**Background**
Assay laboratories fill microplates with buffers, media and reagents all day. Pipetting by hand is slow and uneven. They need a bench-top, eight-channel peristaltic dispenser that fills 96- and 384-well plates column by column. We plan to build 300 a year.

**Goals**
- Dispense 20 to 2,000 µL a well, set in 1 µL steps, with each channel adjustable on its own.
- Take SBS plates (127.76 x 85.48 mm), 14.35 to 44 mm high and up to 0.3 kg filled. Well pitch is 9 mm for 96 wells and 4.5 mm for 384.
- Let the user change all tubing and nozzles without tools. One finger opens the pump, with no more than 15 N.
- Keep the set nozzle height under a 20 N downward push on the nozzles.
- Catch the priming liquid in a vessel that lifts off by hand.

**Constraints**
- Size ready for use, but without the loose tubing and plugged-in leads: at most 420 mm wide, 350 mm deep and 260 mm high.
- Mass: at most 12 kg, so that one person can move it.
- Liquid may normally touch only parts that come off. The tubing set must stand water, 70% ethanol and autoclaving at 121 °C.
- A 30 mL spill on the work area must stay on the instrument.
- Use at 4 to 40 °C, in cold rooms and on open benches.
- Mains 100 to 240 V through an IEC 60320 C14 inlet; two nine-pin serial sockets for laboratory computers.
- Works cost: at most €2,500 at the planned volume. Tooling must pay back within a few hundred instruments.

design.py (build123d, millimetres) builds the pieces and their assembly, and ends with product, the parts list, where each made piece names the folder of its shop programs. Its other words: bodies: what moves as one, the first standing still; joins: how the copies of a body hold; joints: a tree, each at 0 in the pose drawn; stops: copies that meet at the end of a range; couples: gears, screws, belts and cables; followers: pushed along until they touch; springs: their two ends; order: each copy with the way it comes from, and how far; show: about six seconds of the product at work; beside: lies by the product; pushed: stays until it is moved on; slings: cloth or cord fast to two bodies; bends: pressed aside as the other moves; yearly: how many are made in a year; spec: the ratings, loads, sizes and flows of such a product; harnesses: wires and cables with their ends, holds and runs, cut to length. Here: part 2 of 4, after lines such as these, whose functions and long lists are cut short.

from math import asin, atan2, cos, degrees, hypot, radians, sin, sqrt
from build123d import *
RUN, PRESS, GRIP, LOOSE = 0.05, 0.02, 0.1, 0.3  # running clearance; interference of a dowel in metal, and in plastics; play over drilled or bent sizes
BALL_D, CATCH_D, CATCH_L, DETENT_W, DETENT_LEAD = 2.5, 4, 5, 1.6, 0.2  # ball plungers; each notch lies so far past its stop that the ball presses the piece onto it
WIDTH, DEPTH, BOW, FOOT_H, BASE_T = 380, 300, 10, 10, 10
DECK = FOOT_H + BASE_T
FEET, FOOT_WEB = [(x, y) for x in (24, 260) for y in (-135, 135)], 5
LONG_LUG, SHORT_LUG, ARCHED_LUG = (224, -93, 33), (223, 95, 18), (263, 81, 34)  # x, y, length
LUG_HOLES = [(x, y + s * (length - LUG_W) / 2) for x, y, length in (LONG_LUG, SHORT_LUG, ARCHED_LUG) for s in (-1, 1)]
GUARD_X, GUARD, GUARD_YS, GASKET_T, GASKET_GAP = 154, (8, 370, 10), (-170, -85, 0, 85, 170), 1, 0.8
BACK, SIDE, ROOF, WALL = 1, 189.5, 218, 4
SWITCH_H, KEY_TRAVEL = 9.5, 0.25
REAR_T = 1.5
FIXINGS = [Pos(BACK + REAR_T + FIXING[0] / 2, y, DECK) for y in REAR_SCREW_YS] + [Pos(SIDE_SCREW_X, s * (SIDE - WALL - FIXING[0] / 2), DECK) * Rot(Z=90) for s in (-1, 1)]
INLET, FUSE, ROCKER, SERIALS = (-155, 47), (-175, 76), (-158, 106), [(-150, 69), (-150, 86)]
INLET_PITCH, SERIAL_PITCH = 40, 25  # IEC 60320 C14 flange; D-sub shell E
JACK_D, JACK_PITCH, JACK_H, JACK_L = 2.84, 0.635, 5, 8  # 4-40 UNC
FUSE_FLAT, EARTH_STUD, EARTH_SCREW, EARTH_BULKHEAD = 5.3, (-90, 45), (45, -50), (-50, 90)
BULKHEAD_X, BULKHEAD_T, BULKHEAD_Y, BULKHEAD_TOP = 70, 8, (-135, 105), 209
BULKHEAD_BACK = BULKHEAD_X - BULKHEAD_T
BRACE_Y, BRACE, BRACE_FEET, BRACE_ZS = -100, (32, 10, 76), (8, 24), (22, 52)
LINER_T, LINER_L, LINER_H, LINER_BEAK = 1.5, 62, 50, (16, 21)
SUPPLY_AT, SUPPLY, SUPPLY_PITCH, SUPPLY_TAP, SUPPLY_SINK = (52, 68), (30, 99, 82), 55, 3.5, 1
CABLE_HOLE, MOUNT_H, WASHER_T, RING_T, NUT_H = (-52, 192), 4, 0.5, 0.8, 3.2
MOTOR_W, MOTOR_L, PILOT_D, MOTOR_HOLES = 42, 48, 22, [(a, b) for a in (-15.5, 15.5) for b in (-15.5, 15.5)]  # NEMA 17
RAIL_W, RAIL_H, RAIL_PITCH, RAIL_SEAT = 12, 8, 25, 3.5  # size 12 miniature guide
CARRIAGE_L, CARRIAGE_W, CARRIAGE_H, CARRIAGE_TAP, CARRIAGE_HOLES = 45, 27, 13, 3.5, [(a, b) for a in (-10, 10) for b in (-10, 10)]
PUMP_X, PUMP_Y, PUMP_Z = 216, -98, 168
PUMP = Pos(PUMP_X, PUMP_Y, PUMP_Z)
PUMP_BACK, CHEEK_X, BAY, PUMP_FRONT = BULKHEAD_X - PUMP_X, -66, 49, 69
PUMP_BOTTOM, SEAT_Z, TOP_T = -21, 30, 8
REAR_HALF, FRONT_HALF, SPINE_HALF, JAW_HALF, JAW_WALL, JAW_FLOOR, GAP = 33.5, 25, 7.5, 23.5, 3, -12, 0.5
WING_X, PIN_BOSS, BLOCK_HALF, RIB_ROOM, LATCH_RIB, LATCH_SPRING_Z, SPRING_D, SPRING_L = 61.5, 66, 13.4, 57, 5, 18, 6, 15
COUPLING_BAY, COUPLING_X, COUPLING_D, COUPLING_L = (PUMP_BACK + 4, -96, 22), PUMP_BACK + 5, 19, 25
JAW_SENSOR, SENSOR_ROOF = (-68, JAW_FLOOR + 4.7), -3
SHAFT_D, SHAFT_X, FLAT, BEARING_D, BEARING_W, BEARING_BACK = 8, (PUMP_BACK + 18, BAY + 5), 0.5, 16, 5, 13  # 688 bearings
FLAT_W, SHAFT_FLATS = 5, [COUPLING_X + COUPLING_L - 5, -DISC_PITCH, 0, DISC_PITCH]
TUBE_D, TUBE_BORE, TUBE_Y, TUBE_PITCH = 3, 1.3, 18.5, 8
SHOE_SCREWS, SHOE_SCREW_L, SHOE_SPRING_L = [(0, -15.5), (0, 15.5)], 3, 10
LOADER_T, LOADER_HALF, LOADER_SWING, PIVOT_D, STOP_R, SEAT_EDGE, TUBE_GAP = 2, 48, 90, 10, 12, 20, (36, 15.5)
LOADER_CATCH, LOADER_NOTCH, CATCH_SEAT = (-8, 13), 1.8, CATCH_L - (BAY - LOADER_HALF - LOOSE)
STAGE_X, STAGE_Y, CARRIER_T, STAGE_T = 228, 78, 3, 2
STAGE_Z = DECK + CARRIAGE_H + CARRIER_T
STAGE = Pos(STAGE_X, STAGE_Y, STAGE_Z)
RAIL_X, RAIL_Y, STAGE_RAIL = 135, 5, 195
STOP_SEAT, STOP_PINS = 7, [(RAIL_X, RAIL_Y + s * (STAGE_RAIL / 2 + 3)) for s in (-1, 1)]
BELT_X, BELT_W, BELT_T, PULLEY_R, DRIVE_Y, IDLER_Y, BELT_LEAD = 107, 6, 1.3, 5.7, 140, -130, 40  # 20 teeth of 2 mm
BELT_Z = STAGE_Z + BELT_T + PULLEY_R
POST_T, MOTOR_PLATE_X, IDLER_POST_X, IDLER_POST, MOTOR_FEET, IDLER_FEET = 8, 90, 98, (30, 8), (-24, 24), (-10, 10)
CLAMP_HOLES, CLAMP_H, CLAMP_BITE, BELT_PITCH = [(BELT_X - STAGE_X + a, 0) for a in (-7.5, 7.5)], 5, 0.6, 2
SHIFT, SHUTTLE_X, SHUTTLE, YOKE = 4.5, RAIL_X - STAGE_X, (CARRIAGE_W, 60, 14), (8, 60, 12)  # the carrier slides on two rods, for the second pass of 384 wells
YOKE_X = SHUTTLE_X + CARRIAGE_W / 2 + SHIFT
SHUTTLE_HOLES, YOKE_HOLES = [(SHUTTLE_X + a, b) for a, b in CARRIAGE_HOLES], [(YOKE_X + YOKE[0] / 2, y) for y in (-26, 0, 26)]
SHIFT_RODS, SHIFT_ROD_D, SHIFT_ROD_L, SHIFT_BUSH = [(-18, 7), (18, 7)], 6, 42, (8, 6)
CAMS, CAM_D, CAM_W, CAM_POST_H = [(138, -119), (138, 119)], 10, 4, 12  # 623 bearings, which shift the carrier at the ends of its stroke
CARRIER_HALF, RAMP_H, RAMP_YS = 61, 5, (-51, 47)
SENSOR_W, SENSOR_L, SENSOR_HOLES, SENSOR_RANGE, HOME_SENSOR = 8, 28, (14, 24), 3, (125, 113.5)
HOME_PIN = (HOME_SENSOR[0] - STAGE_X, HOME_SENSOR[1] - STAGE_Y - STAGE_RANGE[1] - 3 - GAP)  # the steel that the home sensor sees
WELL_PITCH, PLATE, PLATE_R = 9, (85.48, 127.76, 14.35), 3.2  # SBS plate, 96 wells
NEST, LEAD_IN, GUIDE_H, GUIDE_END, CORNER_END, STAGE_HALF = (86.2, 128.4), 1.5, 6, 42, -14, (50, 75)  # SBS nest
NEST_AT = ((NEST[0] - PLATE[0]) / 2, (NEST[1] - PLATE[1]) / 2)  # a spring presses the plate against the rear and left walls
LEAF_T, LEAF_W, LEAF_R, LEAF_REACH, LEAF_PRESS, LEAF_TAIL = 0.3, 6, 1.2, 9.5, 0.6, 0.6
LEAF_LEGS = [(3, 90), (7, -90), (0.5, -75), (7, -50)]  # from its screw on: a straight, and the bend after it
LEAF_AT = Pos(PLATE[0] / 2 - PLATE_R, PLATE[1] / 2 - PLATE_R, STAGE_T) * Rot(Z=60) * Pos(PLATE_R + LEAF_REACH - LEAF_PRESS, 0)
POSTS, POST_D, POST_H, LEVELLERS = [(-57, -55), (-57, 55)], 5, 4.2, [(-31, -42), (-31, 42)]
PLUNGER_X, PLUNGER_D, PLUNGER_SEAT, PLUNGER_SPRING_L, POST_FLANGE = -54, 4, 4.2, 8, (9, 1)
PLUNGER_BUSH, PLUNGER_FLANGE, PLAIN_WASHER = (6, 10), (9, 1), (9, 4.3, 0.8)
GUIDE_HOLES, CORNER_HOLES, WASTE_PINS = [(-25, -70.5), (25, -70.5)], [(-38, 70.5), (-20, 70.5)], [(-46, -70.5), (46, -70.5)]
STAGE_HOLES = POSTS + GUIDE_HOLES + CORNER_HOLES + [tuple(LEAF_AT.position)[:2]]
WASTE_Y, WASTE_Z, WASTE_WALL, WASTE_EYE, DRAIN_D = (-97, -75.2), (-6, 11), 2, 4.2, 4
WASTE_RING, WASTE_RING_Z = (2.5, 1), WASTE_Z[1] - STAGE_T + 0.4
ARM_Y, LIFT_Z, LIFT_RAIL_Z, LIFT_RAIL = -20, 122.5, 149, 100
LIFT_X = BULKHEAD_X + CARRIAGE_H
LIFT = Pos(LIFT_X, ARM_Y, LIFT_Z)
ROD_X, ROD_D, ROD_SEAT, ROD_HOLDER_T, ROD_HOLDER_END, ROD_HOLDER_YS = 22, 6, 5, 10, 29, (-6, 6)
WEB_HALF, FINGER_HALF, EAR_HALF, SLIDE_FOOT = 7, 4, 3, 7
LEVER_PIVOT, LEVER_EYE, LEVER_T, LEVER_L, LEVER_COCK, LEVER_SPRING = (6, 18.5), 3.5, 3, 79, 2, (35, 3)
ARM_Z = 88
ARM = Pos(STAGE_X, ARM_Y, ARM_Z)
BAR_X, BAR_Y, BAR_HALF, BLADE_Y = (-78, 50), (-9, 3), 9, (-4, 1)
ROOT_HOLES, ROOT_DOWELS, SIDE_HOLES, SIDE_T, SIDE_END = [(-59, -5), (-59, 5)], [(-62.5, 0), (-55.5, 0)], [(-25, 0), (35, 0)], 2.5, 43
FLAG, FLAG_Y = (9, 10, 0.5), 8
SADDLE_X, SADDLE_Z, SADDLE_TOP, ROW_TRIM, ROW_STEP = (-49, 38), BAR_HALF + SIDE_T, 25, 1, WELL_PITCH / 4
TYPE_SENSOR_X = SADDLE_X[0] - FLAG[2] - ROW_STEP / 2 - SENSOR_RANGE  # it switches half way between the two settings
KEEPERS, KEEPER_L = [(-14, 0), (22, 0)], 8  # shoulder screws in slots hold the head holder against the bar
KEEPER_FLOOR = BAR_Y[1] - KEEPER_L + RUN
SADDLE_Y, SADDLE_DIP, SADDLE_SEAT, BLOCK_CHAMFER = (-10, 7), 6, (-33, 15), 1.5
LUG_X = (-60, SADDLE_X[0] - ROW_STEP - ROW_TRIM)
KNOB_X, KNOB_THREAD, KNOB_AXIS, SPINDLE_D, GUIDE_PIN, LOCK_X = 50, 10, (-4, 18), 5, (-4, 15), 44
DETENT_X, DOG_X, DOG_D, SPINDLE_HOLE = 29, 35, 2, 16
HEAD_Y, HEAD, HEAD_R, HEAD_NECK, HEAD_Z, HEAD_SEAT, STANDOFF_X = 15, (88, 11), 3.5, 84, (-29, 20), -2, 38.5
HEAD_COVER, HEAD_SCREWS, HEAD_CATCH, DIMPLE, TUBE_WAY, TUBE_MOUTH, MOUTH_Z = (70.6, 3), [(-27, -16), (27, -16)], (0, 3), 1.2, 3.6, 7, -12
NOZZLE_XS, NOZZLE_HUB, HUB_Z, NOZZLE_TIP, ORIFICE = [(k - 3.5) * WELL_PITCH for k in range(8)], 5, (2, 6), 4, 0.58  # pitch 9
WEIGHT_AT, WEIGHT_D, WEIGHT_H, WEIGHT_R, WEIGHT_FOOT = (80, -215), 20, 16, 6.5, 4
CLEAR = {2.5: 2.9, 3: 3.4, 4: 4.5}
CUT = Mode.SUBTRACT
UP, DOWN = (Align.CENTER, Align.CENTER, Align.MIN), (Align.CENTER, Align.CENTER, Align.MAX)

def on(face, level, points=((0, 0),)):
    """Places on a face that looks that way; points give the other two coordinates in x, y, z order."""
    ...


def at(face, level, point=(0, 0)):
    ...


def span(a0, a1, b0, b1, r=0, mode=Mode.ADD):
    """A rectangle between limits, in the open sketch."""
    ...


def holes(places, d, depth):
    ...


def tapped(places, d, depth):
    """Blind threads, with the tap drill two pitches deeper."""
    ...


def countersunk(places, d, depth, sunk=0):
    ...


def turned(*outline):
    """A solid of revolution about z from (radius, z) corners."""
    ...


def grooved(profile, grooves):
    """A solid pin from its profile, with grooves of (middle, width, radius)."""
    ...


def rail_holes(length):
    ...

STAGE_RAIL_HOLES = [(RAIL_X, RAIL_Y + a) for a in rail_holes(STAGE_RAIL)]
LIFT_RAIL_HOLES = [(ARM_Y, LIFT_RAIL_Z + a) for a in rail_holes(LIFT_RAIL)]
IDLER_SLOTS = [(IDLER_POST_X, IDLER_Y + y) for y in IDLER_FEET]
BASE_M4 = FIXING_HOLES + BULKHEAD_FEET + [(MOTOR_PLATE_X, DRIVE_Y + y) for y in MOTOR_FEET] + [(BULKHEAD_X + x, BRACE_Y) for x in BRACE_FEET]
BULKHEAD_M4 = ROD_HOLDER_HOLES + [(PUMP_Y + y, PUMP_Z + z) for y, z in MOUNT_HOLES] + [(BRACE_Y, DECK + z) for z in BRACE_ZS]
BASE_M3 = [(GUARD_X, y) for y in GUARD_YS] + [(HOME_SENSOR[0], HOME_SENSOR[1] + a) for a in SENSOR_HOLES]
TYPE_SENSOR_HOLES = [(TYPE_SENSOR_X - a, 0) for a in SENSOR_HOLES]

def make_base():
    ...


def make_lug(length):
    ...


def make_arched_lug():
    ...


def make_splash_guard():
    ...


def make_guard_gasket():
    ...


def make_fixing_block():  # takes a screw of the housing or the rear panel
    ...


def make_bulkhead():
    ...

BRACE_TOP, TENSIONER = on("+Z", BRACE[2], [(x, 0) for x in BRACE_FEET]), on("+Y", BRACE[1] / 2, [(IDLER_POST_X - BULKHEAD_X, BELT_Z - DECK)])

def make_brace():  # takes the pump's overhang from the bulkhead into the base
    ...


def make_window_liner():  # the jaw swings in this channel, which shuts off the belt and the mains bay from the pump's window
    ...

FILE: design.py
def make_nozzle_head():  # the nozzles are laid in with their tubes on, and the cover traps their hubs
    half, split = HEAD_COVER[0] / 2 + 0.2, Plane.XZ.offset(NOZZLE_HUB / 2)
    with BuildPart() as p:
        for length, z in ((HEAD_NECK, HEAD_Z[0]), (HEAD[0], HEAD_Z[1])):
            with BuildSketch(Plane.XY.offset(HEAD_SEAT)):
                RectangleRounded(length, HEAD[1], HEAD_R)
            extrude(amount=z - HEAD_SEAT)
        with BuildSketch(split):
            span(-half, half, *HEAD_Z)
        extrude(amount=HEAD_COVER[1], mode=CUT)
        with BuildSketch(split):
            span(-half, half, HEAD_Z[0] + HUB_Z[0], HEAD_Z[0] + HUB_Z[1] + GRIP, 0.8)
            for x in NOZZLE_XS:
                span(x - TUBE_WAY / 2, x + TUBE_WAY / 2, *HEAD_Z)
                span(x - TUBE_MOUTH / 2, x + TUBE_MOUTH / 2, MOUTH_Z, HEAD_Z[1] + 5, 1.6)
        extrude(amount=-NOZZLE_HUB, mode=CUT)
        holes(on("+Y", HEAD[1] / 2, HEAD_SCREWS), 3, HEAD[1])
        holes(on("-Z", HEAD_Z[0], [(-STANDOFF_X, 0), (STANDOFF_X, 0)]), 3 - GRIP, 11.5)
    return p.part


COVER_DIMPLE = at("-Y", -HEAD[1] / 2, (HEAD_CATCH[0], HEAD_CATCH[1] + DETENT_LEAD))


def make_head_cover():  # a sprung ball in its dimple presses the head down, and against the holder's outer wall
    with BuildPart() as p:
        with BuildSketch(Plane.XZ.offset(NOZZLE_HUB / 2)):
            span(-HEAD_COVER[0] / 2, HEAD_COVER[0] / 2, *HEAD_Z, 1.5)
        extrude(amount=HEAD_COVER[1])
        chamfer(p.edges().group_by(Axis.Y)[0], 1)
        countersunk(on("-Y", -HEAD[1] / 2, HEAD_SCREWS), 3, HEAD_COVER[1])
        with Locations(COVER_DIMPLE):
            Cone(0, DIMPLE, DIMPLE, align=DOWN, mode=CUT)
    return p.part


NOZZLE_NECK, NOZZLE_BARB = (TUBE_WAY - RUN) / 2, [(0.76, 7.5), (0.76, 8.8), (0.85, 9), (0.7, 10.2)]
NOZZLE_OUTSIDE = [(0.6, -NOZZLE_TIP), (1.1, 0), (NOZZLE_NECK, 0), (NOZZLE_NECK, HUB_Z[0]), *((NOZZLE_HUB / 2, z) for z in HUB_Z), (NOZZLE_NECK, HUB_Z[1]),
                  (NOZZLE_NECK, NOZZLE_BARB[0][1]), *NOZZLE_BARB]
NOZZLE_BORE = [(0.4, NOZZLE_BARB[-1][1]), (0.38, 2), (ORIFICE / 2, 1), (ORIFICE / 2, -NOZZLE_TIP)]


def make_nozzle():
    return turned(*NOZZLE_OUTSIDE, *NOZZLE_BORE)


WEIGHT_HOLES = [tuple(Vector(WEIGHT_R, 0).rotate(Axis.Z, 10 + 45 * k))[:2] for k in (3, 4, 2, 5, 1, 6, 0, 7)]


def make_inlet_weight():
    with BuildPart() as p:
        Cylinder(WEIGHT_FOOT, WEIGHT_H, align=UP)  # its foot keeps the tubes' mouths off the bottle's floor
        with Locations((0, 0, WEIGHT_H)):
            Cylinder(WEIGHT_D / 2, WEIGHT_H - WEIGHT_FOOT, align=DOWN)
        holes(on("+Z", WEIGHT_H, WEIGHT_HOLES), TUBE_D - GRIP, WEIGHT_H)
    return p.part


def make_waste_vessel():
    half, middle, drain = STAGE_HALF[0], sum(WASTE_Y) / 2, WASTE_Z[0] + WASTE_WALL + DRAIN_D / 2 - 0.2
    with BuildPart() as p:
        with BuildSketch(Plane.XY.offset(WASTE_Z[1])) as s:  # ears that drop over the stage's pins
            span(-half, half, *WASTE_Y)
            for x, y in WASTE_PINS:
                span(x - 4, x + 4, WASTE_Y[1], y + 4)
            fillet(s.vertices(), 3.5)
        extrude(amount=WASTE_Z[0] - WASTE_Z[1])
        with BuildSketch(Plane.YZ):
            span(WASTE_Y[1], 0, WASTE_Z[0], STAGE_T + GUIDE_H)
        extrude(amount=half, both=True, mode=CUT)
        with BuildSketch(Plane.XY.offset(WASTE_Z[0] + WASTE_WALL)):
            span(WASTE_WALL - half, half - WASTE_WALL, WASTE_Y[0] + WASTE_WALL, WASTE_Y[1] - WASTE_WALL, 3.5)
        extrude(amount=20, mode=CUT)
        with Locations(at("+X", half, (middle, drain))):  # spigot for a hose of 6 mm bore
            Cylinder(3.5, 10, align=UP)
        holes(on("+X", half + 10, [(middle, drain)]), DRAIN_D, 13)
        holes(on("+Z", WASTE_Z[1], WASTE_PINS), WASTE_EYE, 5)
    return p.part


WASTE_PIN = [(1.2, 0.5), (1.5, 1), (1.5, GUIDE_H), (2, GUIDE_H), (2, 11.5), (1.5, 12)]
WASTE_GROOVE = (WASTE_RING_Z, 1.3, WASTE_RING[0] / 2)


def make_waste_pin():  # the vessel's ear snaps down over an O-ring in its groove
    return grooved(WASTE_PIN, [WASTE_GROOVE])


# ---------------------------------------------------------------- stage

def make_motor_plate():
    with BuildPart() as p:
        with BuildSketch(Plane.YZ):
            span(-30, 30, DECK - BELT_Z, 22, 2)
        extrude(amount=POST_T / 2, both=True)
        holes(on("+X", POST_T / 2), 22.5, POST_T)
        countersunk(on("+X", POST_T / 2, MOTOR_HOLES), 3, POST_T)
        tapped(on("-Z", DECK - BELT_Z, [(0, y) for y in MOTOR_FEET]), 4, 12)
    return p.part


def make_idler_post():
    with BuildPart() as p:
        with BuildSketch(Plane.YZ):
            span(-IDLER_POST[0] / 2, IDLER_POST[0] / 2, DECK - BELT_Z, IDLER_POST[1])
        extrude(amount=POST_T / 2, both=True)
        holes(on("+X", POST_T / 2), 5, POST_T)
        tapped(on("-Z", DECK - BELT_Z, [(0, y) for y in IDLER_FEET]), 4, 12)
    return p.part


def make_belt_plate():
    with BuildPart() as p:
        with BuildSketch() as s:
            span(BELT_X - STAGE_X - 13, SHUTTLE_X, -10, 10)
            span(HOME_PIN[0] - 6, SHUTTLE_X + 13, -22, 22)
            span(HOME_PIN[0] - 6, HOME_PIN[0] + 6, 0, HOME_PIN[1] + 6)
            fillet(s.vertices(), 1.5)
        extrude(amount=-CARRIER_T)
        holes(on("+Z", 0, SHUTTLE_HOLES), CLEAR[3], CARRIER_T)
        holes(on("+Z", 0, CLAMP_HOLES), 3, CARRIER_T)
        holes(on("+Z", 0, [HOME_PIN]), 6 - PRESS, CARRIER_T)
    return p.part


SHIFT_DETENT = at("+Y", SHUTTLE[1] / 2, (0, SHIFT_RODS[1][1]))


def make_shuttle():
    with BuildPart() as p:
        Box(*SHUTTLE, align=UP)
        holes(on("+X", SHUTTLE[0] / 2, SHIFT_RODS), SHIFT_BUSH[0] - PRESS, SHUTTLE[0])
        holes(on("-Z", 0, CARRIAGE_HOLES), CLEAR[3], SHUTTLE[2])
        holes([SHIFT_DETENT], 4, 10)
    return p.part


def make_yoke():
    with BuildPart() as p:
        with Locations((YOKE_X + YOKE[0] / 2, 0)):
            Box(*YOKE, align=UP)
        holes(on("-X", YOKE_X, SHIFT_RODS), SHIFT_ROD_D - PRESS, YOKE[0])
        holes(on("-Z", 0, YOKE_HOLES), CLEAR[3], YOKE[2])
    return p.part


ROD_CLIP, ROD_BALL = YOKE[0] + SHIFT + SHUTTLE[0], YOKE[0] + SHIFT + SHUTTLE[0] / 2
ROD_GROOVES = [(ROD_CLIP + 0.3, 0.8, 2), (ROD_BALL + DETENT_LEAD, DETENT_W, 2.5), (ROD_BALL - SHIFT - DETENT_LEAD, DETENT_W, 2.5)]  # for a DIN 6799 4 clip; two notches
SHIFT_ROD = [(2.7, 0), (SHIFT_ROD_D / 2, 0.5), (SHIFT_ROD_D / 2, SHIFT_ROD_L - 0.5), (2.7, SHIFT_ROD_L)]


def make_shift_rod():
    return grooved(SHIFT_ROD, ROD_GROOVES)


def make_carrier():
    slot_x, half, wing, (left, right) = POSTS[0][0], CARRIER_HALF, SHUTTLE[1] / 2 + 2, RAMP_YS
    ahead, behind = CAMS[1][0] - STAGE_X + CAM_D / 2 + GRIP, CAMS[0][0] - STAGE_X - CAM_D / 2 - GRIP + SHIFT
    with BuildPart() as p:
        with BuildSketch() as s:
            span(YOKE_X, slot_x + 5, -half, half)
            span(slot_x, -26, -48, 48)
            # The right ramp brings it forward on the way home; the left one draws it back past the last column
            Polygon((ahead, wing), (YOKE_X, wing), (YOKE_X, half), (ahead + RAMP_H, half), (ahead, right), align=None)
            Polygon((YOKE_X, -half), (YOKE_X, -wing), (behind - 2 * RAMP_H, -wing), (behind - 2 * RAMP_H, -half), (behind - RAMP_H, -half), (behind, left),
                    (behind, left + 8), (ahead + RAMP_H, left + 8), (ahead + RAMP_H, -half), align=None)
            with Locations(*[(x + 5, y) for x, y in POSTS]):
                SlotCenterToCenter(10, POST_D + 0.2, mode=CUT)
            fillet([v for v in s.vertices() if abs(v.X - slot_x) > 3], 1.5)
        extrude(amount=-CARRIER_T)
        holes(on("+Z", 0, YOKE_HOLES), 3, CARRIER_T)
        holes(on("+Z", 0, LEVELLERS), 4, CARRIER_T)
        holes(on("+Z", 0, [(PLUNGER_X, 0)]), PLUNGER_BUSH[0] - PRESS, CARRIER_T)
    return p.part


def make_belt_clamp():
    with BuildPart() as p:
        with BuildSketch():
            RectangleRounded(23, 16, 2)
        extrude(amount=CLAMP_H)
        Box(BELT_W + 1, 16, BELT_T - CLAMP_BITE, align=UP, mode=CUT)
        with BuildSketch():  # the belt's teeth lie in these
            with GridLocations(0, BELT_PITCH, 1, 8):
                SlotOverall(BELT_W + 3, 1.3)
        extrude(amount=BELT_T, mode=CUT)
        holes(on("+Z", CLAMP_H, [(x + STAGE_X - BELT_X, y) for x, y in CLAMP_HOLES]), CLEAR[3], CLAMP_H)
    return p.part


PLUNGER_SPRING_Z = -CARRIER_T - PLUNGER_FLANGE[1] - PLUNGER_SPRING_L
CLIP_Z = PLUNGER_SPRING_Z - PLAIN_WASHER[2]
CLIP_GROOVE, STEM_R = (CLIP_Z - 0.35, 0.7, 1.6), (PLUNGER_D - RUN) / 2  # for a DIN 6799 3.2 clip
PLUNGER = [(1.7, CLIP_Z - 1.9), (STEM_R, CLIP_Z - 1.6), (STEM_R, 0.5), (PLUNGER_SEAT - 1.5, 0.5), (PLUNGER_SEAT + 1, STAGE_T + 1), (7, STAGE_T + 1), (7, STAGE_T + 2)]


def make_plunger():  # its cone drops behind the throat of the stage's notch and draws the posts home
    return grooved(PLUNGER, [CLIP_GROOVE])


def make_plunger_bush():
    with BuildPart() as p:
        Cylinder(PLUNGER_BUSH[0] / 2, PLUNGER_BUSH[1], align=DOWN)
        with Locations((0, 0, -CARRIER_T)):
            Cylinder(PLUNGER_FLANGE[0] / 2, PLUNGER_FLANGE[1], align=DOWN)
        Hole(PLUNGER_D / 2)
    return p.part


def make_stage():
    front, half = STAGE_HALF
    with BuildPart() as p:
        with BuildSketch() as s:
            span(POSTS[0][0] - 4.5, front, -half, half)
            Polygon((front, -36), (front, 36), (front - 10, 26), (front - 10, -26), align=None, mode=CUT)
            fillet(s.vertices(), 2)
            with Locations((PLUNGER_X, 0)):  # a vee leads to the seat, whose rear flanks bear on the plunger's cone
                Polygon((-2, 0), (-12, 10), (-12, -10), align=None, mode=CUT)
            with Locations(Pos(PLUNGER_X, 0) * Rot(Z=-45)):
                span(-PLUNGER_SEAT, PLUNGER_SEAT + 1, -PLUNGER_SEAT, PLUNGER_SEAT + 1, mode=CUT)
            fillet([v for v in s.vertices() if v.X < 0 and abs(v.Y) < 10], 1)
        extrude(amount=STAGE_T)
        holes(on("+Z", STAGE_T, STAGE_HOLES), 3, STAGE_T)
        holes(on("+Z", STAGE_T, LEVELLERS), 2.6, STAGE_T)
    return p.part


def make_stage_post():  # its flange hooks under the carrier
    with BuildPart() as p:
        Cylinder(POST_FLANGE[0] / 2, POST_FLANGE[1], align=UP)
        Cylinder(POST_D / 2, POST_H, align=UP)
        Hole(3.1 / 2)
    return p.part


def guide(limits, screws):
    with BuildPart() as p:
        with BuildSketch():
            span(*limits, 2)
            with Locations(NEST_AT):
                Rectangle(*NEST, mode=CUT)
                with GridLocations(*NEST, 2, 2):
                    Circle(2.5, mode=CUT)
        extrude(amount=GUIDE_H)
        with BuildSketch(at("+Z", GUIDE_H, NEST_AT)):
            Rectangle(NEST[0] + 2 * LEAD_IN, NEST[1] + 2 * LEAD_IN)
        extrude(amount=-2 * LEAD_IN, taper=45, mode=CUT)
        countersunk(on("+Z", GUIDE_H, screws), 3, GUIDE_H)
    return p.part


def make_plate_guide():
    with BuildPart() as p:
        add(guide((-STAGE_HALF[0], STAGE_HALF[0], -STAGE_HALF[1], -GUIDE_END), GUIDE_HOLES))
        holes(on("+Z", GUIDE_H, WASTE_PINS), 3 - GRIP, GUIDE_H)
    return p.part


def make_corner_guide():
    return guide((-STAGE_HALF[0], CORNER_END, GUIDE_END, STAGE_HALF[1]), CORNER_HOLES)


def make_plate_spring():  # drawn free; its sloping leg leads the plate's corner in
    with BuildPart() as p:
        with BuildSketch(Plane.XZ):
            with BuildLine():
                place, way = Vector(0, LEAF_T / 2), Vector(-1, 0)
                for length, angle in LEAF_LEGS:
                    bend = JernArc(Line(place, place + way * length) @ 1, way, LEAF_R + LEAF_T / 2, -angle)
                    place, way = bend @ 1, bend % 1
                Line(place, place + way * LEAF_TAIL)
            trace(line_width=LEAF_T)
        extrude(amount=LEAF_W / 2, both=True)
        Cylinder(LEAF_W / 2, LEAF_T, align=UP)
        holes(on("+Z", LEAF_T), CLEAR[3], LEAF_T)
    return p.part


# ---------------------------------------------------------------- height slide and nozzle arm

def make_rod_holder():  # also the carriage's end stop
    with BuildPart() as p:
        with BuildSketch():
            span(-CARRIAGE_H, ROD_HOLDER_END, -ROD_HOLDER_T, ROD_HOLDER_T)
        extrude(amount=-ROD_HOLDER_T)
        holes(on("+Z", 0, [(ROD_X, 0)]), ROD_D + 2 * LOOSE, ROD_SEAT)  # the rod floats, and lines up with the lever
        tapped(on("-X", -CARRIAGE_H, [(y, -ROD_HOLDER_T / 2) for y in ROD_HOLDER_YS]), 4, 10)
    return p.part


def make_height_slide():
    arm, low, top, front = LIFT.inverse() * ARM, -CARRIAGE_L / 2, 14, 44
    z, tip, stop = ARM_Z - LIFT_Z, STAGE_X - LIFT_X + ROOT_HOLES[0][0] + 6, LEVER_PIVOT[1] - LEVER_T / 2
    with BuildPart() as p:
        with BuildSketch(Plane.XZ) as s:  # ear, the lever's stop, fixed finger and blade
            Polygon((0, -low), (0, low), (32, low), (32, z - BAR_HALF), (tip, z - BAR_HALF), (tip, z + BAR_HALF), (front, z + BAR_HALF), (front, -4),
                    (83, -4), (83, 1), (front, 1), (front, stop), (front - 3, stop), (front - 3, top), (10, top), (10, -low), align=None)
            fillet([s.vertices().sort_by_distance(c)[0] for c in ((32, low), (front, z + BAR_HALF), (front, -4), (front, 1), (front - 3, top), (10, top))], 2.8)
            fillet(s.vertices().group_by(Axis.X)[-1], 2)
        extrude(amount=CARRIAGE_W / 2, both=True)
        for side, blade in ((1, -BLADE_Y[0]), (-1, BLADE_Y[1])):  # thinned from both sides to web, ear, finger and blade
            for half, box in ((WEB_HALF, (SLIDE_FOOT, tip, 2 * z, -low)), (EAR_HALF, (0, 20, top, -low)), (FINGER_HALF, (front, tip, -12, 8)), (blade, (20, tip, 2 * z, low))):
                with BuildSketch(Plane.XZ.offset(side * half)):
                    span(*box)
                extrude(amount=side * CARRIAGE_W, mode=CUT)
        holes(on("-X", 0, CARRIAGE_HOLES), CLEAR[3], SLIDE_FOOT)
        holes(on("+Z", top, [(ROD_X, 0)]), ROD_D + 1, top - low)
        holes(on("+Z", stop, [(LEVER_SPRING[0], 0)]), SPRING_D + GAP, stop - LEVER_SPRING[1])
        holes(on("-Y", -EAR_HALF, [LEVER_PIVOT]), 3 - PRESS, 2 * EAR_HALF)
        holes([arm * place for place in on("-Y", BLADE_Y[0], ROOT_HOLES)], 3, 6)
        holes([arm * place for place in on("-Y", BLADE_Y[0], ROOT_DOWELS)], 2.5, 6)
        countersunk([arm * place for place in on("-Y", BLADE_Y[0], TYPE_SENSOR_HOLES)], 3, 6)
    return p.part


LEVER_RIBS = [LEVER_L - k for k in (3, 6, 9)]


def make_height_lever():
    with BuildPart() as p:
        with BuildSketch() as s:
            span(-LEVER_EYE, 36, -WEB_HALF, WEB_HALF)
            span(0, LEVER_L, -3.5, 3.5)
            span(LEVER_L - 12, LEVER_L, -WEB_HALF, WEB_HALF)
            fillet([v for v in s.vertices() if abs(v.Y) < 4], 3)
            span(-10, 8, -EAR_HALF - 0.2, EAR_HALF + 0.2, 3, CUT)
        extrude(amount=LEVER_EYE, both=True)
        with BuildSketch(Plane.XZ):
            span(LEVER_EYE, LEVER_L, -LEVER_EYE, -LEVER_T / 2)
            span(LEVER_EYE, LEVER_L - 12, LEVER_T / 2, LEVER_EYE)
            for x in LEVER_RIBS:
                span(x - 0.75, x + 0.75, LEVER_EYE - GAP, LEVER_EYE)
        extrude(amount=WEB_HALF, both=True, mode=CUT)
        holes(on("+Z", LEVER_T / 2, [(ROD_X - LEVER_PIVOT[0], 0)]), ROD_D + 0.1, LEVER_T)  # cocks on the rod
        holes(on("-Y", -WEB_HALF), 3.1, 2 * WEB_HALF)
    return p.part


def make_arm_bar():
    with BuildPart() as p:
        with BuildSketch(Plane.XZ.offset(-BAR_Y[1])) as s:
            span(*BAR_X, -BAR_HALF, BAR_HALF)
            span(*LUG_X, 0, GUIDE_PIN[1] + 3, 1)
            fillet([v for v in s.vertices() if abs(v.Y - BAR_HALF) < 0.1 and BAR_X[0] < v.X < 0], 3)
        extrude(amount=BAR_Y[1] - BAR_Y[0])
        with BuildSketch(Plane.XZ.offset(-BAR_Y[1])):  # lap for the slide's blade
            span(BAR_X[0] - 5, LUG_X[1], -2 * BAR_HALF, BAR_HALF + GAP, 3)
        extrude(amount=BAR_Y[1] - BLADE_Y[0], mode=CUT)
        countersunk(on("-Y", BAR_Y[0], ROOT_HOLES), 3, BLADE_Y[0] - BAR_Y[0])
        holes(on("-Y", BAR_Y[0], ROOT_DOWELS), 2.5 - PRESS, BLADE_Y[0] - BAR_Y[0])
        for width, y in ((CLEAR[4], BAR_Y[1]), (8, KEEPER_FLOOR)):
            with BuildSketch(*on("-Y", BAR_Y[0], [(x - ROW_STEP / 2, z) for x, z in KEEPERS])):
                SlotCenterToCenter(ROW_STEP + 2 * ROW_TRIM, width)
            extrude(amount=BAR_Y[0] - y, mode=CUT)
        tapped(on("-Y", BAR_Y[0], SIDE_HOLES), 3, 8)
        holes(on("+X", LUG_X[1], [GUIDE_PIN]), 3 - PRESS, LUG_X[1] - LUG_X[0])
    return p.part


def make_side_strip():
    left, block = BAR_Y[0] - SIDE_T, SADDLE_X[1] + ROW_TRIM
    with BuildPart() as p:
        with BuildSketch(Plane.XZ.offset(-left)):
            span(SADDLE_X[0] + 1, SIDE_END, -BAR_HALF, SADDLE_Z)
        extrude(amount=-SIDE_T)
        with BuildSketch(Plane.XY.offset(BAR_HALF)):
            span(SADDLE_X[0] + 1, KNOB_X - 1, left, BAR_Y[1])
        extrude(amount=SIDE_T)
        with BuildSketch(Plane.YZ.offset(block)):
            span(left, BAR_Y[1], BAR_HALF, SADDLE_TOP)
        extrude(amount=KNOB_X - 1 - block)
        chamfer(p.edges().group_by(Axis.Z)[-1], BLOCK_CHAMFER)
        fillet(p.edges().filter_by(Axis.Y).sort_by_distance((SIDE_END, left, BAR_HALF))[0], 3)
        holes(on("-X", block, [KNOB_AXIS]), 6, KNOB_X - block)
        holes(on("+Z", SADDLE_TOP, [(LOCK_X, KNOB_AXIS[0])]), 3, SADDLE_TOP - KNOB_AXIS[1])
        countersunk(on("-Y", left, SIDE_HOLES), 3, SIDE_T)
    return p.part


def make_head_holder():
    back, front = SADDLE_X
    with BuildPart() as p:
        with BuildSketch(Plane.XZ.offset(-SADDLE_Y[1])):  # the saddle that a finger shifts
            (a, b), dip = SADDLE_SEAT, SADDLE_TOP - SADDLE_DIP
            span(back, front, SADDLE_Z, SADDLE_TOP)
            Polygon((a, dip), (b, dip), (b + SADDLE_DIP, SADDLE_TOP), (a - SADDLE_DIP, SADDLE_TOP), align=None, mode=CUT)
        extrude(amount=SADDLE_Y[1] - SADDLE_Y[0])
        with BuildSketch(Plane.XY.offset(-BAR_HALF)):
            span(back, 48, BAR_Y[1], HEAD_Y + 9)
        extrude(amount=BAR_HALF + SADDLE_Z)
        for length, z in ((HEAD[0] + GAP, SADDLE_Z), (HEAD_NECK + LOOSE, -BAR_HALF)):
            with BuildSketch(at("+Z", HEAD_SEAT, (0, HEAD_Y - LOOSE / 2))):
                RectangleRounded(length, HEAD[1] + LOOSE, HEAD_R)
            extrude(amount=z - HEAD_SEAT, mode=CUT)
        holes(on("-Y", BAR_Y[1], KEEPERS), 3, 8)
        holes(on("-Y", BAR_Y[1], [HEAD_CATCH]), CATCH_D - PRESS, 8)
        holes(on("+X", front, [KNOB_AXIS]), SPINDLE_D + LOOSE, SPINDLE_HOLE)
        holes(on("-X", back, [GUIDE_PIN]), 3 + LOOSE, 13)
        for x, d in ((DETENT_X, 4), (DOG_X, 3)):
            holes(on("+Y", SADDLE_Y[1], [(x, KNOB_AXIS[1])]), d, SADDLE_Y[1] - KNOB_AXIS[0])
    return p.part


def make_sensor_flag():  # the steel that the plate-type sensor sees in the 384 setting
    with BuildPart() as p:
        Box(*FLAG, align=UP)
    return p.part


KNOB = [(2.2, -26.5), (SPINDLE_D / 2, -26.2), (SPINDLE_D / 2, -KNOB_THREAD), (3, 0.5 - KNOB_THREAD), (3, 0), (5.5, 0), (5.5, 10)]
KNOB_GROOVES = [(DETENT_X - KNOB_X - ROW_STEP - DETENT_LEAD, DETENT_W, 2), (DETENT_X - KNOB_X + DETENT_LEAD, DETENT_W, 2),
                (DOG_X - KNOB_X - ROW_STEP / 2, DOG_D + ROW_STEP, 1.6), (-1, 2, 2.3)]


def make_knob():  # two notches, 384 back and 96 forward; the wide groove stops the saddle's dog screw at each
    return grooved(KNOB, KNOB_GROOVES)


SPRINGS = {"Latch spring": (SPRING_D, 0.5, 9, 20.5, SPRING_L), "Lever spring": (SPRING_D, 0.8, 8, 20, SPRING_L),  # outside, wire, coils, free, fitted
           "Plunger spring": (8.5, 0.8, 3, 11.5, PLUNGER_SPRING_L), "Shoe spring": (SPRING_D, 0.8, 7, 14, SHOE_SPRING_L)}


def make_spring(name):
    outside, wire, _, _, fitted = SPRINGS[name]
    return make_ring(outside, outside - 2 * wire, fitted)


# ---------------------------------------------------------------- bought parts

def make_ring(outside, bore, length):
    with BuildPart() as p:
        Cylinder(outside / 2, length, align=UP)
        if bore:
            Hole(bore / 2)
    return p.part


def make_standard(name):
    """A screw, pin or insert, from its standard's name."""
    kind, size = name.split()[:2]
    d, length = map(float, size.lstrip("M").split("x"))
    if kind in ("ISO2338", "STUD"):
        return make_ring(d, 0, length)
    if kind == "INSERT":
        return turned((d / 2, -length), (d / 2 + 0.5, -length), (d / 2 + 0.5, 0), (d / 2, 0))
    cap, pan = {2.5: 2.25, 3: 2.75, 4: 3.5, 5: 4.25}[d], 2.8 if d == 3 else d
    head = {"ISO4762": [(d / 2, 0), (cap, 0), (cap, d)], "ISO7045": [(d / 2, 0), (pan, 0), (pan, 0.36 * d), (0.6 * pan, 0.78 * d)],
            "ISO10642": [(d / 2, -0.62 * d), (1.12 * d, 0)], "ISO4026": [(d / 2, 0)]}[kind]
    with BuildPart() as p:
        add(turned((0, -length), (d / 2, -length), *head, (0, head[-1][1])))
        with BuildSketch(Plane.XY.offset(head[-1][1])):
            if kind == "ISO7045":
                Rectangle(d, d / 4)
                Rectangle(d / 4, d)
            else:
                RegularPolygon({"ISO4762": 0.4, "ISO10642": 0.32, "ISO4026": 0.25}[kind] * d, 6, major_radius=False)
        extrude(amount=-0.44 * d, mode=CUT)
    return p.part


def make_foot():
    return turned((4, -FOOT_H), (8.5, -FOOT_H), (10, 0), (1.7, 0), (1.7, -FOOT_WEB), (4, -FOOT_WEB))


def make_slotted(*steps):
    """A slotted screw from (diameter, length) steps; the first is its head, above z = 0."""
    with BuildPart() as p:
        z = steps[0][1]
        for d, length in steps:
            with Locations((0, 0, z)):
                Cylinder(d / 2, length, align=DOWN)
            z -= length
        with Locations((0, 0, steps[0][1])):
            Box(steps[0][0], steps[0][0] / 8, 0.9, align=DOWN, mode=CUT)
    return p.part


def make_jack_post():
    with BuildPart() as p:
        add(make_nut(JACK_D, 4.75, JACK_H))
        with Locations((0, 0, 1)):
            Cylinder(JACK_D / 2, JACK_L + 1, align=DOWN)
    return p.part


def make_nut(d, flats, height):
    with BuildPart() as p:
        with BuildSketch():
            RegularPolygon(flats / 2, 6, major_radius=False)
            Circle(d / 2, mode=CUT)
        extrude(amount=height)
    return p.part


def make_clip(groove, outside, thickness):
    with BuildPart() as p:
        with BuildSketch():
            Circle(outside / 2)
            Circle(groove / 2, mode=CUT)
            span(0, outside, 0.2 - groove / 2, groove / 2 - 0.2, mode=CUT)
        extrude(amount=thickness)
    return p.part


def make_motor():
    with BuildPart() as p:
        Box(MOTOR_W, MOTOR_W, MOTOR_L, align=DOWN)
        chamfer(p.edges().filter_by(Axis.Z), 4)
        Cylinder(PILOT_D / 2, 2, align=UP)
        holes(on("+Z", 0, MOTOR_HOLES), 3, 5)
        holes(on("+Z", 2), 5.1, 22)
    return p.part


def make_motor_shaft():
    with BuildPart() as p:
        with Locations((0, 0, 24)):
            Cylinder(2.5, 44, align=DOWN)
            with Locations((0, 2.5)):
                Box(5, 2 * FLAT, 18, align=DOWN, mode=CUT)
    return p.part


def make_coupling():  # drawn without its helical cut
    with BuildPart() as p:
        add(make_ring(COUPLING_D, 5, COUPLING_L))
        holes(on("+Z", COUPLING_L), SHAFT_D, COUPLING_L / 2)
        holes(on("+Y", COUPLING_D / 2, [(0, 5), (0, COUPLING_L - 5)]), 3, COUPLING_D / 2)
    return p.part


def make_pulley():
    with BuildPart() as p:
        add(turned((2.5, -11.5), (8, -11.5), (8, -3.5), (PULLEY_R, -3.5), (PULLEY_R, 3.5), (8, 3.5), (8, 4.5), (2.5, 4.5)))
        holes(on("+Y", 8, [(0, -8)]), 3, 8)
    return p.part


def make_idler():
    return turned((4, -4.5), (8, -4.5), (8, -3.5), (PULLEY_R, -3.5), (PULLEY_R, 3.5), (8, 3.5), (8, 4.5), (4, 4.5))


def make_belt():  # belt, pulley and idler are toothed; drawn smooth
    with BuildPart() as p:
        with BuildSketch(Plane.YZ):
            SlotCenterToCenter(DRIVE_Y - IDLER_Y, 2 * (PULLEY_R + BELT_T))
            SlotCenterToCenter(DRIVE_Y - IDLER_Y, 2 * PULLEY_R, mode=CUT)
        extrude(amount=BELT_W / 2, both=True)
    return p.part

def make_rail(length):
    with BuildPart() as p:
        Box(RAIL_W, length, RAIL_H, align=UP)
        with Locations(*[(0, a, RAIL_H) for a in rail_holes(length)]):
            CounterBoreHole(1.75, 3, RAIL_H - RAIL_SEAT)
    return p.part


def make_carriage():  # its balls run in grooves of the rail and hold it on; drawn without them
    with BuildPart() as p:
        with BuildSketch(Plane.XZ):
            span(-CARRIAGE_W / 2, CARRIAGE_W / 2, 3, CARRIAGE_H)
            span(-RAIL_W / 2 - 0.02, RAIL_W / 2 + 0.02, 0, RAIL_H + 0.02, mode=CUT)
        extrude(amount=CARRIAGE_L / 2, both=True)
        holes(on("+Z", CARRIAGE_H, CARRIAGE_HOLES), 3, CARRIAGE_TAP)
    return p.part


def make_sensor():  # it senses at the end at z = 0, and its lead leaves the other end
    with BuildPart() as p:
        Box(SENSOR_W, SENSOR_W, SENSOR_L, align=UP)
        holes(on("+Y", SENSOR_W / 2, [(0, a) for a in SENSOR_HOLES]), 3, SENSOR_W)
    return p.part


def make_supply():
    with BuildPart() as p:
        Box(*SUPPLY, align=(Align.MAX, Align.CENTER, Align.CENTER))
        with BuildSketch():  # the step over its terminals
            span(-SUPPLY[0], -18, -SUPPLY[1] / 2, 14 - SUPPLY[1] / 2)
        extrude(amount=SUPPLY[2], both=True, mode=CUT)
        holes(on("+X", 0, [(s * SUPPLY_PITCH / 2, 0) for s in (-1, 1)]), 3, SUPPLY_TAP)
    return p.part


INLET_PINS = dict(L=(-7, -2), N=(7, -2), PE=(0, 2))


def make_inlet():
    with BuildPart() as p:
        with BuildSketch() as s:
            Polygon((-25, -4), (-14, -11.5), (14, -11.5), (25, -4), (25, 4), (14, 11.5), (-14, 11.5), (-25, 4), align=None)
            fillet(s.vertices(), 4)
        extrude(amount=3)
        with BuildSketch():
            RectangleRounded(27, 19.5, 2)
        extrude(amount=-16)
        with BuildSketch(Plane.XY.offset(3)) as s:
            Rectangle(24.5, 16.5)
            chamfer(s.vertices().group_by(Axis.Y)[-1], 4.5)
        extrude(amount=-17, mode=CUT)
        with BuildSketch():
            with Locations(*INLET_PINS.values()):
                Rectangle(2, 4)
        extrude(amount=-22)
        countersunk(on("+Z", 3, [(s * INLET_PITCH / 2, 0) for s in (-1, 1)]), 3, 3)
    return p.part


def make_fuse_holder():
    with BuildPart() as p:
        add(turned((0, -28), (6.1, -28), (6.1, -6), (6.7, -REAR_T), (6.1, -REAR_T), (6.1, 0), (7.5, 0), (7.5, 2), (6, 2), (6, 6), (0, 6)))
        with BuildSketch():
            span(-8, -FUSE_FLAT, -8, 8)
        extrude(amount=-28, mode=CUT)
        with Locations((0, -3.5, -28), (0, 3.5, -28)):
            Box(4.8, 0.5, 6, align=DOWN)
        with Locations((0, 0, 6)):
            Box(8, 1.2, 3, mode=CUT)
    return p.part


def make_rocker():
    with BuildPart() as p:
        Box(21, 15, 2, align=UP)
        Box(19, 12.7, 11, align=DOWN)
        with BuildSketch(Plane.XZ):
            Polygon((-8.3, 2), (8.3, 2), (8.3, 5), (-8.3, 3), align=None)
            Polygon((-9.5, -6), (9.5, -6), (10.1, -REAR_T), (-10.1, -REAR_T), align=None)
        extrude(amount=5, both=True)
        with Locations((-3.5, 0, -11), (3.5, 0, -11)):
            Box(0.8, 4.8, 6, align=DOWN)
    return p.part


def make_serial_socket():
    with BuildPart() as p:
        with BuildSketch():
            RectangleRounded(31, 12.5, 1)
        extrude(amount=1)
        with BuildSketch(Plane.XY.offset(-7)) as s:
            Trapezoid(17, 8, 80, rotation=180)
            fillet(s.vertices(), 2)
        extrude(amount=14)
        holes(on("+Z", 7, [(1.385 * k, -1.42 if k % 2 else 1.42) for k in range(-4, 5)]), 1.1, 5)
        holes(on("+Z", 1, [(s * SERIAL_PITCH / 2, 0) for s in (-1, 1)]), 3.2, 1)
    return p.part


def make_tie_mount():  # the wires lie along its x
    with BuildPart() as p:
        Box(12, 12, 1.5, align=UP)
        Box(7, 6, MOUNT_H, align=UP)
        with Locations((0, 0, 1.5)):
            Box(3.2, 6, 1.5, align=UP, mode=CUT)
    return p.part


def make_key_switch():
    with BuildPart() as p:
        Box(6, 6, 3.6, align=UP)
        holes(on("+Z", 3.6), 3.6, 2.1 + KEY_TRAVEL)
    return p.part


def make_ball_plunger():
    with BuildPart() as p:
        Cylinder(2, 9, align=UP)
        holes(on("-Z", 0), BALL_D + RUN, 6)
        with Locations((0, 0, 9)):
            Box(4, 0.6, 2, mode=CUT)
    return p.part


def make_ball_catch():
    with BuildPart() as p:
        Cylinder(CATCH_D / 2, CATCH_L, align=UP)
        holes(on("-Z", 0), BALL_D + RUN, CATCH_L - 1)
    return p.part


def ball_over(edge):
    """How far a ball's centre stands over a face, when it rests on an edge so far to its side."""
    return sqrt(BALL_D**2 / 4 - edge**2)


def make_microplate():
    with BuildPart() as p:
        with BuildSketch():
            RectangleRounded(*PLATE[:2], PLATE_R)
        extrude(amount=2.41)
        with BuildSketch(Plane.XY.offset(2.41)):
            RectangleRounded(82, 124, 2)
            with GridLocations(WELL_PITCH, WELL_PITCH, 8, 12):
                Circle(3.4, mode=CUT)
        extrude(amount=PLATE[2] - 2.41)
    return p.part


STANDARD = {
    "Foot screw": "ISO7045 M3x10", "Base screw": "ISO4762 M4x20", "Deck screw": "ISO4762 M3x16", "Lug screw": "ISO4762 M3x14",
    "Rail screw": "ISO4762 M3x10", "Stop pin": "ISO2338 6x18", "Motor screw": "ISO10642 M3x12", "Supply screw": "ISO10642 M3x10",
    "Set screw": "ISO4026 M3x6", "Idler screw": "ISO4762 M5x16", "Carrier screw": "ISO4762 M3x16", "Clamp screw": "ISO4762 M3x8", "Plunger clip": "DIN6799 3.2",
    "Post screw": "ISO4762 M3x6", "Guide screw": "ISO10642 M3x8", "Home pin": "ISO2338 6x14", "Bulkhead screw": "ISO4762 M4x16",
    "Slide screw": "ISO4762 M3x10", "Lever pin": "ISO2338 3x14", "Arm screw": "ISO10642 M3x10", "Strip screw": "ISO10642 M3x8",
    "Guide pin": "ISO2338 3x20", "Top screw": "ISO4762 M4x10", "Seat screw": "ISO4762 M3x6",
    "Holder pin": "ISO2338 3x8", "Swing pin": "ISO2338 3x12", "Pump dowel": "ISO2338 3x10", "Latch pin": "ISO2338 3x26",
    "Sensor screw": "ISO4762 M3x16", "Cover screw": "ISO7045 M2.5x8", "Calibration screw": "ISO4762 M2.5x25",
    "Board screw": "ISO4762 M3x14", "Panel insert": "INSERT M3x5", "Rear insert": "INSERT M4x8", "Panel screw": "ISO7045 M3x6",
    "Side screw": "ISO10642 M4x12", "Rear screw": "ISO7045 M4x8", "Inlet screw": "ISO10642 M3x8", "Socket nut": "ISO4032 M3",
    "Shuttle screw": "ISO4762 M3x20", "Rod clip": "DIN6799 4", "Cam screw": "ISO4762 M3x25", "Tension screw": "ISO4026 M4x20", "Washer": "ISO7089 M4",
    "Liner screw": "ISO7045 M4x10", "Arm dowel": "ISO2338 2.5x10", "Head screw": "ISO10642 M3x10", "Leaf screw": "ISO7045 M3x4",
    "Earth stud": "STUD M4x12", "Earth nut": "ISO4032 M4", "Earth screw": "ISO7045 M4x6", "Mains switch": "SWITCH rocker",
}
HOLDERS = [PUMP * Pos(Z=SEAT_Z) * Rot(Z=turn) for turn in (180, 0)]  # supply, outlet
NOZZLE_ROW = ARM * Pos(Y=HEAD_Y)
MOTORS = [at("+X", BULKHEAD_BACK, (PUMP_Y, PUMP_Z)), at("+X", MOTOR_PLATE_X - POST_T / 2, (DRIVE_Y, BELT_Z))]
SENSORS = {"Sensor-1": at("+Y", HOME_SENSOR[1], (HOME_SENSOR[0], DECK + SENSOR_W / 2)),  # stage at home, plate type, jaw shut
           "Sensor-2": ARM * at("-X", TYPE_SENSOR_X, (BLADE_Y[1] + SENSOR_W / 2, 0)) * Rot(Z=90),
           "Jaw sensor-1": PUMP * at("-X", JAW_SENSOR[0], (COUPLING_BAY[2] - SENSOR_W / 2, JAW_SENSOR[1])) * Rot(Z=90)}
INLET_AT, FUSE_AT, ROCKER_AT = (place * Rot(Z=180) for place in on("-X", BACK, [INLET, FUSE, ROCKER]))
EARTH_RINGS = [at("+X", BACK + REAR_T + WASHER_T + k * (WASHER_T + RING_T + NUT_H), EARTH_STUD) for k in range(2)]
EARTH_RINGS += [at("+Z", DECK + WASHER_T, EARTH_SCREW), at("-X", BULKHEAD_BACK - WASHER_T, EARTH_BULKHEAD)]
TIES = dict(mains=at("-X", BULKHEAD_BACK, (-45, 60)), serial=at("+X", BACK + REAR_T, (-100, 105)), home=at("+X", MOTOR_PLATE_X + POST_T / 2, (163, BELT_Z)) * Rot(Z=90),
            lift=at("+X", BULKHEAD_X, (70, 118)), riser=at("+Y", SUPPLY_AT[0] + SUPPLY[1] / 2, (46, 98)) * Rot(Z=90))
DETENTS = [ARM * at("+Y", KNOB_AXIS[0] + SPINDLE_D / 2, (DETENT_X, KNOB_AXIS[1])),  # on the faces that the balls press: row, shift; loading arm twice, head
           STAGE * at("+Y", SHIFT_RODS[1][0] + SHIFT_ROD_D / 2, (SHUTTLE_X, SHIFT_RODS[1][1]))]
CATCHES = [PUMP * at("-X", -LOADER_HALF, LOADER_CATCH), PUMP * at("+X", LOADER_HALF, LOADER_CATCH), NOZZLE_ROW * at("-Y", -HEAD[1] / 2, HEAD_CATCH)]
CATCH_BALLS = [ball_over(LOADER_NOTCH / 2)] * 2 + [BALL_D / sqrt(2) - DIMPLE + DETENT_LEAD]

if __name__ == "__main__":
    def standard(name, places, frame=Pos()):
        piece = make_standard(STANDARD[name])
        return [frame * place * piece for place in places]

    def copies(piece, places, frame=Pos()):
        return [frame * place * piece for place in places]

    bearings = [at("-X", -BAY), at("+X", BAY)]
    rods, cams = on("-X", YOKE_X + YOKE[0], SHIFT_RODS), on("+Z", DECK + CAM_POST_H, CAMS)
    brace = Pos(BULKHEAD_X, BRACE_Y, DECK)
    set_screws = [PUMP * Pos(x, 0, SHAFT_D / 2) for x in SHAFT_FLATS] + [PUMP * Pos(COUPLING_X + 5, 0, 2.5), Pos(BELT_X - 8, DRIVE_Y, BELT_Z + 2.5)]
    assembly = Compound(children=[
        Pos(Z=DECK) * make_base(),  # Base-1
        *copies(make_foot(), on("+Z", FOOT_H, FEET)),  # Foot
        *standard("Foot screw", on("-Z", FOOT_H - FOOT_WEB, FEET)),  # Foot screw
        Pos(*LONG_LUG[:2], DECK) * make_lug(LONG_LUG[2]),  # Long lug-1
        Pos(*SHORT_LUG[:2], DECK) * make_lug(SHORT_LUG[2]),  # Short lug-1
        Pos(*ARCHED_LUG[:2], DECK) * make_arched_lug(),  # Arched lug-1
        Pos(GUARD_X, 0, DECK) * make_guard_gasket(),  # Guard gasket-1
        Pos(GUARD_X, 0, DECK + GASKET_GAP) * make_splash_guard(),  # Splash guard-1
        *copies(make_fixing_block(), FIXINGS),  # Fixing block
        *standard("Base screw", on("-Z", FOOT_H, BASE_M4) + on("-Z", FOOT_H - PLAIN_WASHER[2], IDLER_SLOTS)),  # Base screw
        *copies(make_ring(*PLAIN_WASHER), on("-Z", FOOT_H, IDLER_SLOTS) + [STAGE * Pos(PLUNGER_X, 0, CLIP_Z)]),  # Washer
        *standard("Deck screw", on("-Z", FOOT_H, BASE_M3)),  # Deck screw
        *standard("Lug screw", on("-Z", FOOT_H, LUG_HOLES)),  # Lug screw
        Pos(BULKHEAD_X, 0) * make_bulkhead(),  # Bulkhead-1
        brace * make_brace(),  # Brace-1
        *standard("Tension screw", TENSIONER, brace),  # Tension screw
        Pos(BULKHEAD_X, PUMP_Y, DECK + BRACE[2]) * make_window_liner(),  # Window liner-1
        *standard("Liner screw", BRACE_TOP, brace * Pos(Z=LINER_T)),  # Liner screw
        *standard("Bulkhead screw", on("-X", BULKHEAD_BACK, BULKHEAD_M4)),  # Bulkhead screw
        *copies(make_motor(), MOTORS),  # Motor
        *copies(make_motor_shaft(), MOTORS),  # Motor shaft
        *standard("Motor screw", [motor * Pos(a, b, POST_T) for motor in MOTORS for a, b in MOTOR_HOLES]),  # Motor screw
        *standard("Set screw", set_screws, Pos(Z=6 - FLAT)),  # Set screw
        *copies(make_sensor(), [SENSORS["Sensor-1"], SENSORS["Sensor-2"]]),  # Sensor
        SENSORS["Jaw sensor-1"] * make_sensor(),  # Jaw sensor-1

        Pos(RAIL_X, RAIL_Y, DECK) * make_rail(STAGE_RAIL),  # Stage rail-1
        Pos(RAIL_X, STAGE_Y, DECK) * make_carriage(),  # Stage carriage-1
        *standard("Rail screw", on("+Z", DECK + RAIL_SEAT, STAGE_RAIL_HOLES) + on("+X", BULKHEAD_X + RAIL_SEAT, LIFT_RAIL_HOLES)),  # Rail screw
        *standard("Stop pin", on("+Z", DECK - STOP_SEAT, STOP_PINS)),  # Stop pin
        Pos(MOTOR_PLATE_X, DRIVE_Y, BELT_Z) * make_motor_plate(),  # Motor plate-1
        at("+X", BELT_X, (DRIVE_Y, BELT_Z)) * make_pulley(),  # Pulley-1
        Pos(IDLER_POST_X, IDLER_Y, BELT_Z) * make_idler_post(),  # Idler post-1
        at("+X", BELT_X, (IDLER_Y, BELT_Z)) * make_idler(),  # Idler-1
        at("+X", BELT_X - 5, (IDLER_Y, BELT_Z)) * make_ring(8 - RUN, 5.1, 10),  # Idler hub-1
        *standard("Idler screw", on("+X", BELT_X + 5, [(IDLER_Y, BELT_Z)])),  # Idler screw
        Pos(BELT_X, (DRIVE_Y + IDLER_Y) / 2, BELT_Z) * make_belt(),  # Belt-1
        STAGE * make_belt_plate(),  # Belt plate-1
        STAGE * Pos(SHUTTLE_X, 0) * make_shuttle(),  # Shuttle-1
        *standard("Shuttle screw", on("+Z", SHUTTLE[2], SHUTTLE_HOLES), STAGE),  # Shuttle screw
        *copies(make_ring(SHIFT_BUSH[0], SHIFT_ROD_D + RUN, SHIFT_BUSH[1]), [rod * Pos(Z=ROD_CLIP - z) for z in (SHUTTLE[0], SHIFT_BUSH[1]) for rod in rods], STAGE),  # Shift bush
        *copies(make_shift_rod(), rods, STAGE),  # Shift rod
        *copies(make_clip(4, 9, 0.7), [rod * Pos(Z=ROD_CLIP) for rod in rods], STAGE),  # Rod clip
        STAGE * make_yoke(),  # Yoke-1
        *copies(make_ring(5, 3.1, CAM_POST_H), on("+Z", DECK, CAMS)),  # Cam post
        *copies(make_ring(5.2, 3, CAM_W), cams),  # Cam hub
        *copies(make_ring(CAM_D, 5.3, CAM_W), cams),  # Cam roller
        *standard("Cam screw", cams, Pos(Z=CAM_W)),  # Cam screw
        STAGE * make_carrier(),  # Carrier-1
        Pos(BELT_X, STAGE_Y, STAGE_Z) * make_belt_clamp(),  # Belt clamp-1
        *standard("Carrier screw", on("+Z", YOKE[2], YOKE_HOLES), STAGE),  # Carrier screw
        *standard("Clamp screw", on("+Z", CLAMP_H, CLAMP_HOLES), STAGE),  # Clamp screw
        *standard("Home pin", on("-Z", 0, [HOME_PIN]), STAGE),  # Home pin
        *copies(make_standard("ISO4026 M4x4"), on("+Z", 0, LEVELLERS), STAGE),  # Levelling screw
        STAGE * Pos(PLUNGER_X, 0) * make_plunger(),  # Plunger-1
        STAGE * Pos(PLUNGER_X, 0) * make_plunger_bush(),  # Plunger bush-1
        STAGE * Pos(PLUNGER_X, 0, PLUNGER_SPRING_Z) * make_spring("Plunger spring"),  # Plunger spring-1
        STAGE * at("-Z", CLIP_Z, (PLUNGER_X, 0)) * make_clip(3.2, 7, 0.6),  # Plunger clip-1
        STAGE * make_stage(),  # Stage-1
        *copies(make_stage_post(), on("+Z", -POST_H, POSTS), STAGE),  # Stage post
        *standard("Post screw", on("-Z", -POST_H, POSTS), STAGE),  # Post screw
        STAGE * Pos(Z=STAGE_T) * make_plate_guide(),  # Plate guide-1
        STAGE * Pos(Z=STAGE_T) * make_corner_guide(),  # Corner guide-1
        STAGE * LEAF_AT * make_plate_spring(),  # Plate spring-1
        *standard("Leaf screw", on("+Z", LEAF_T), STAGE * LEAF_AT),  # Leaf screw
        *standard("Guide screw", on("+Z", STAGE_T + GUIDE_H, GUIDE_HOLES + CORNER_HOLES), STAGE),  # Guide screw
        *copies(make_waste_pin(), on("+Z", STAGE_T, WASTE_PINS), STAGE),  # Waste pin
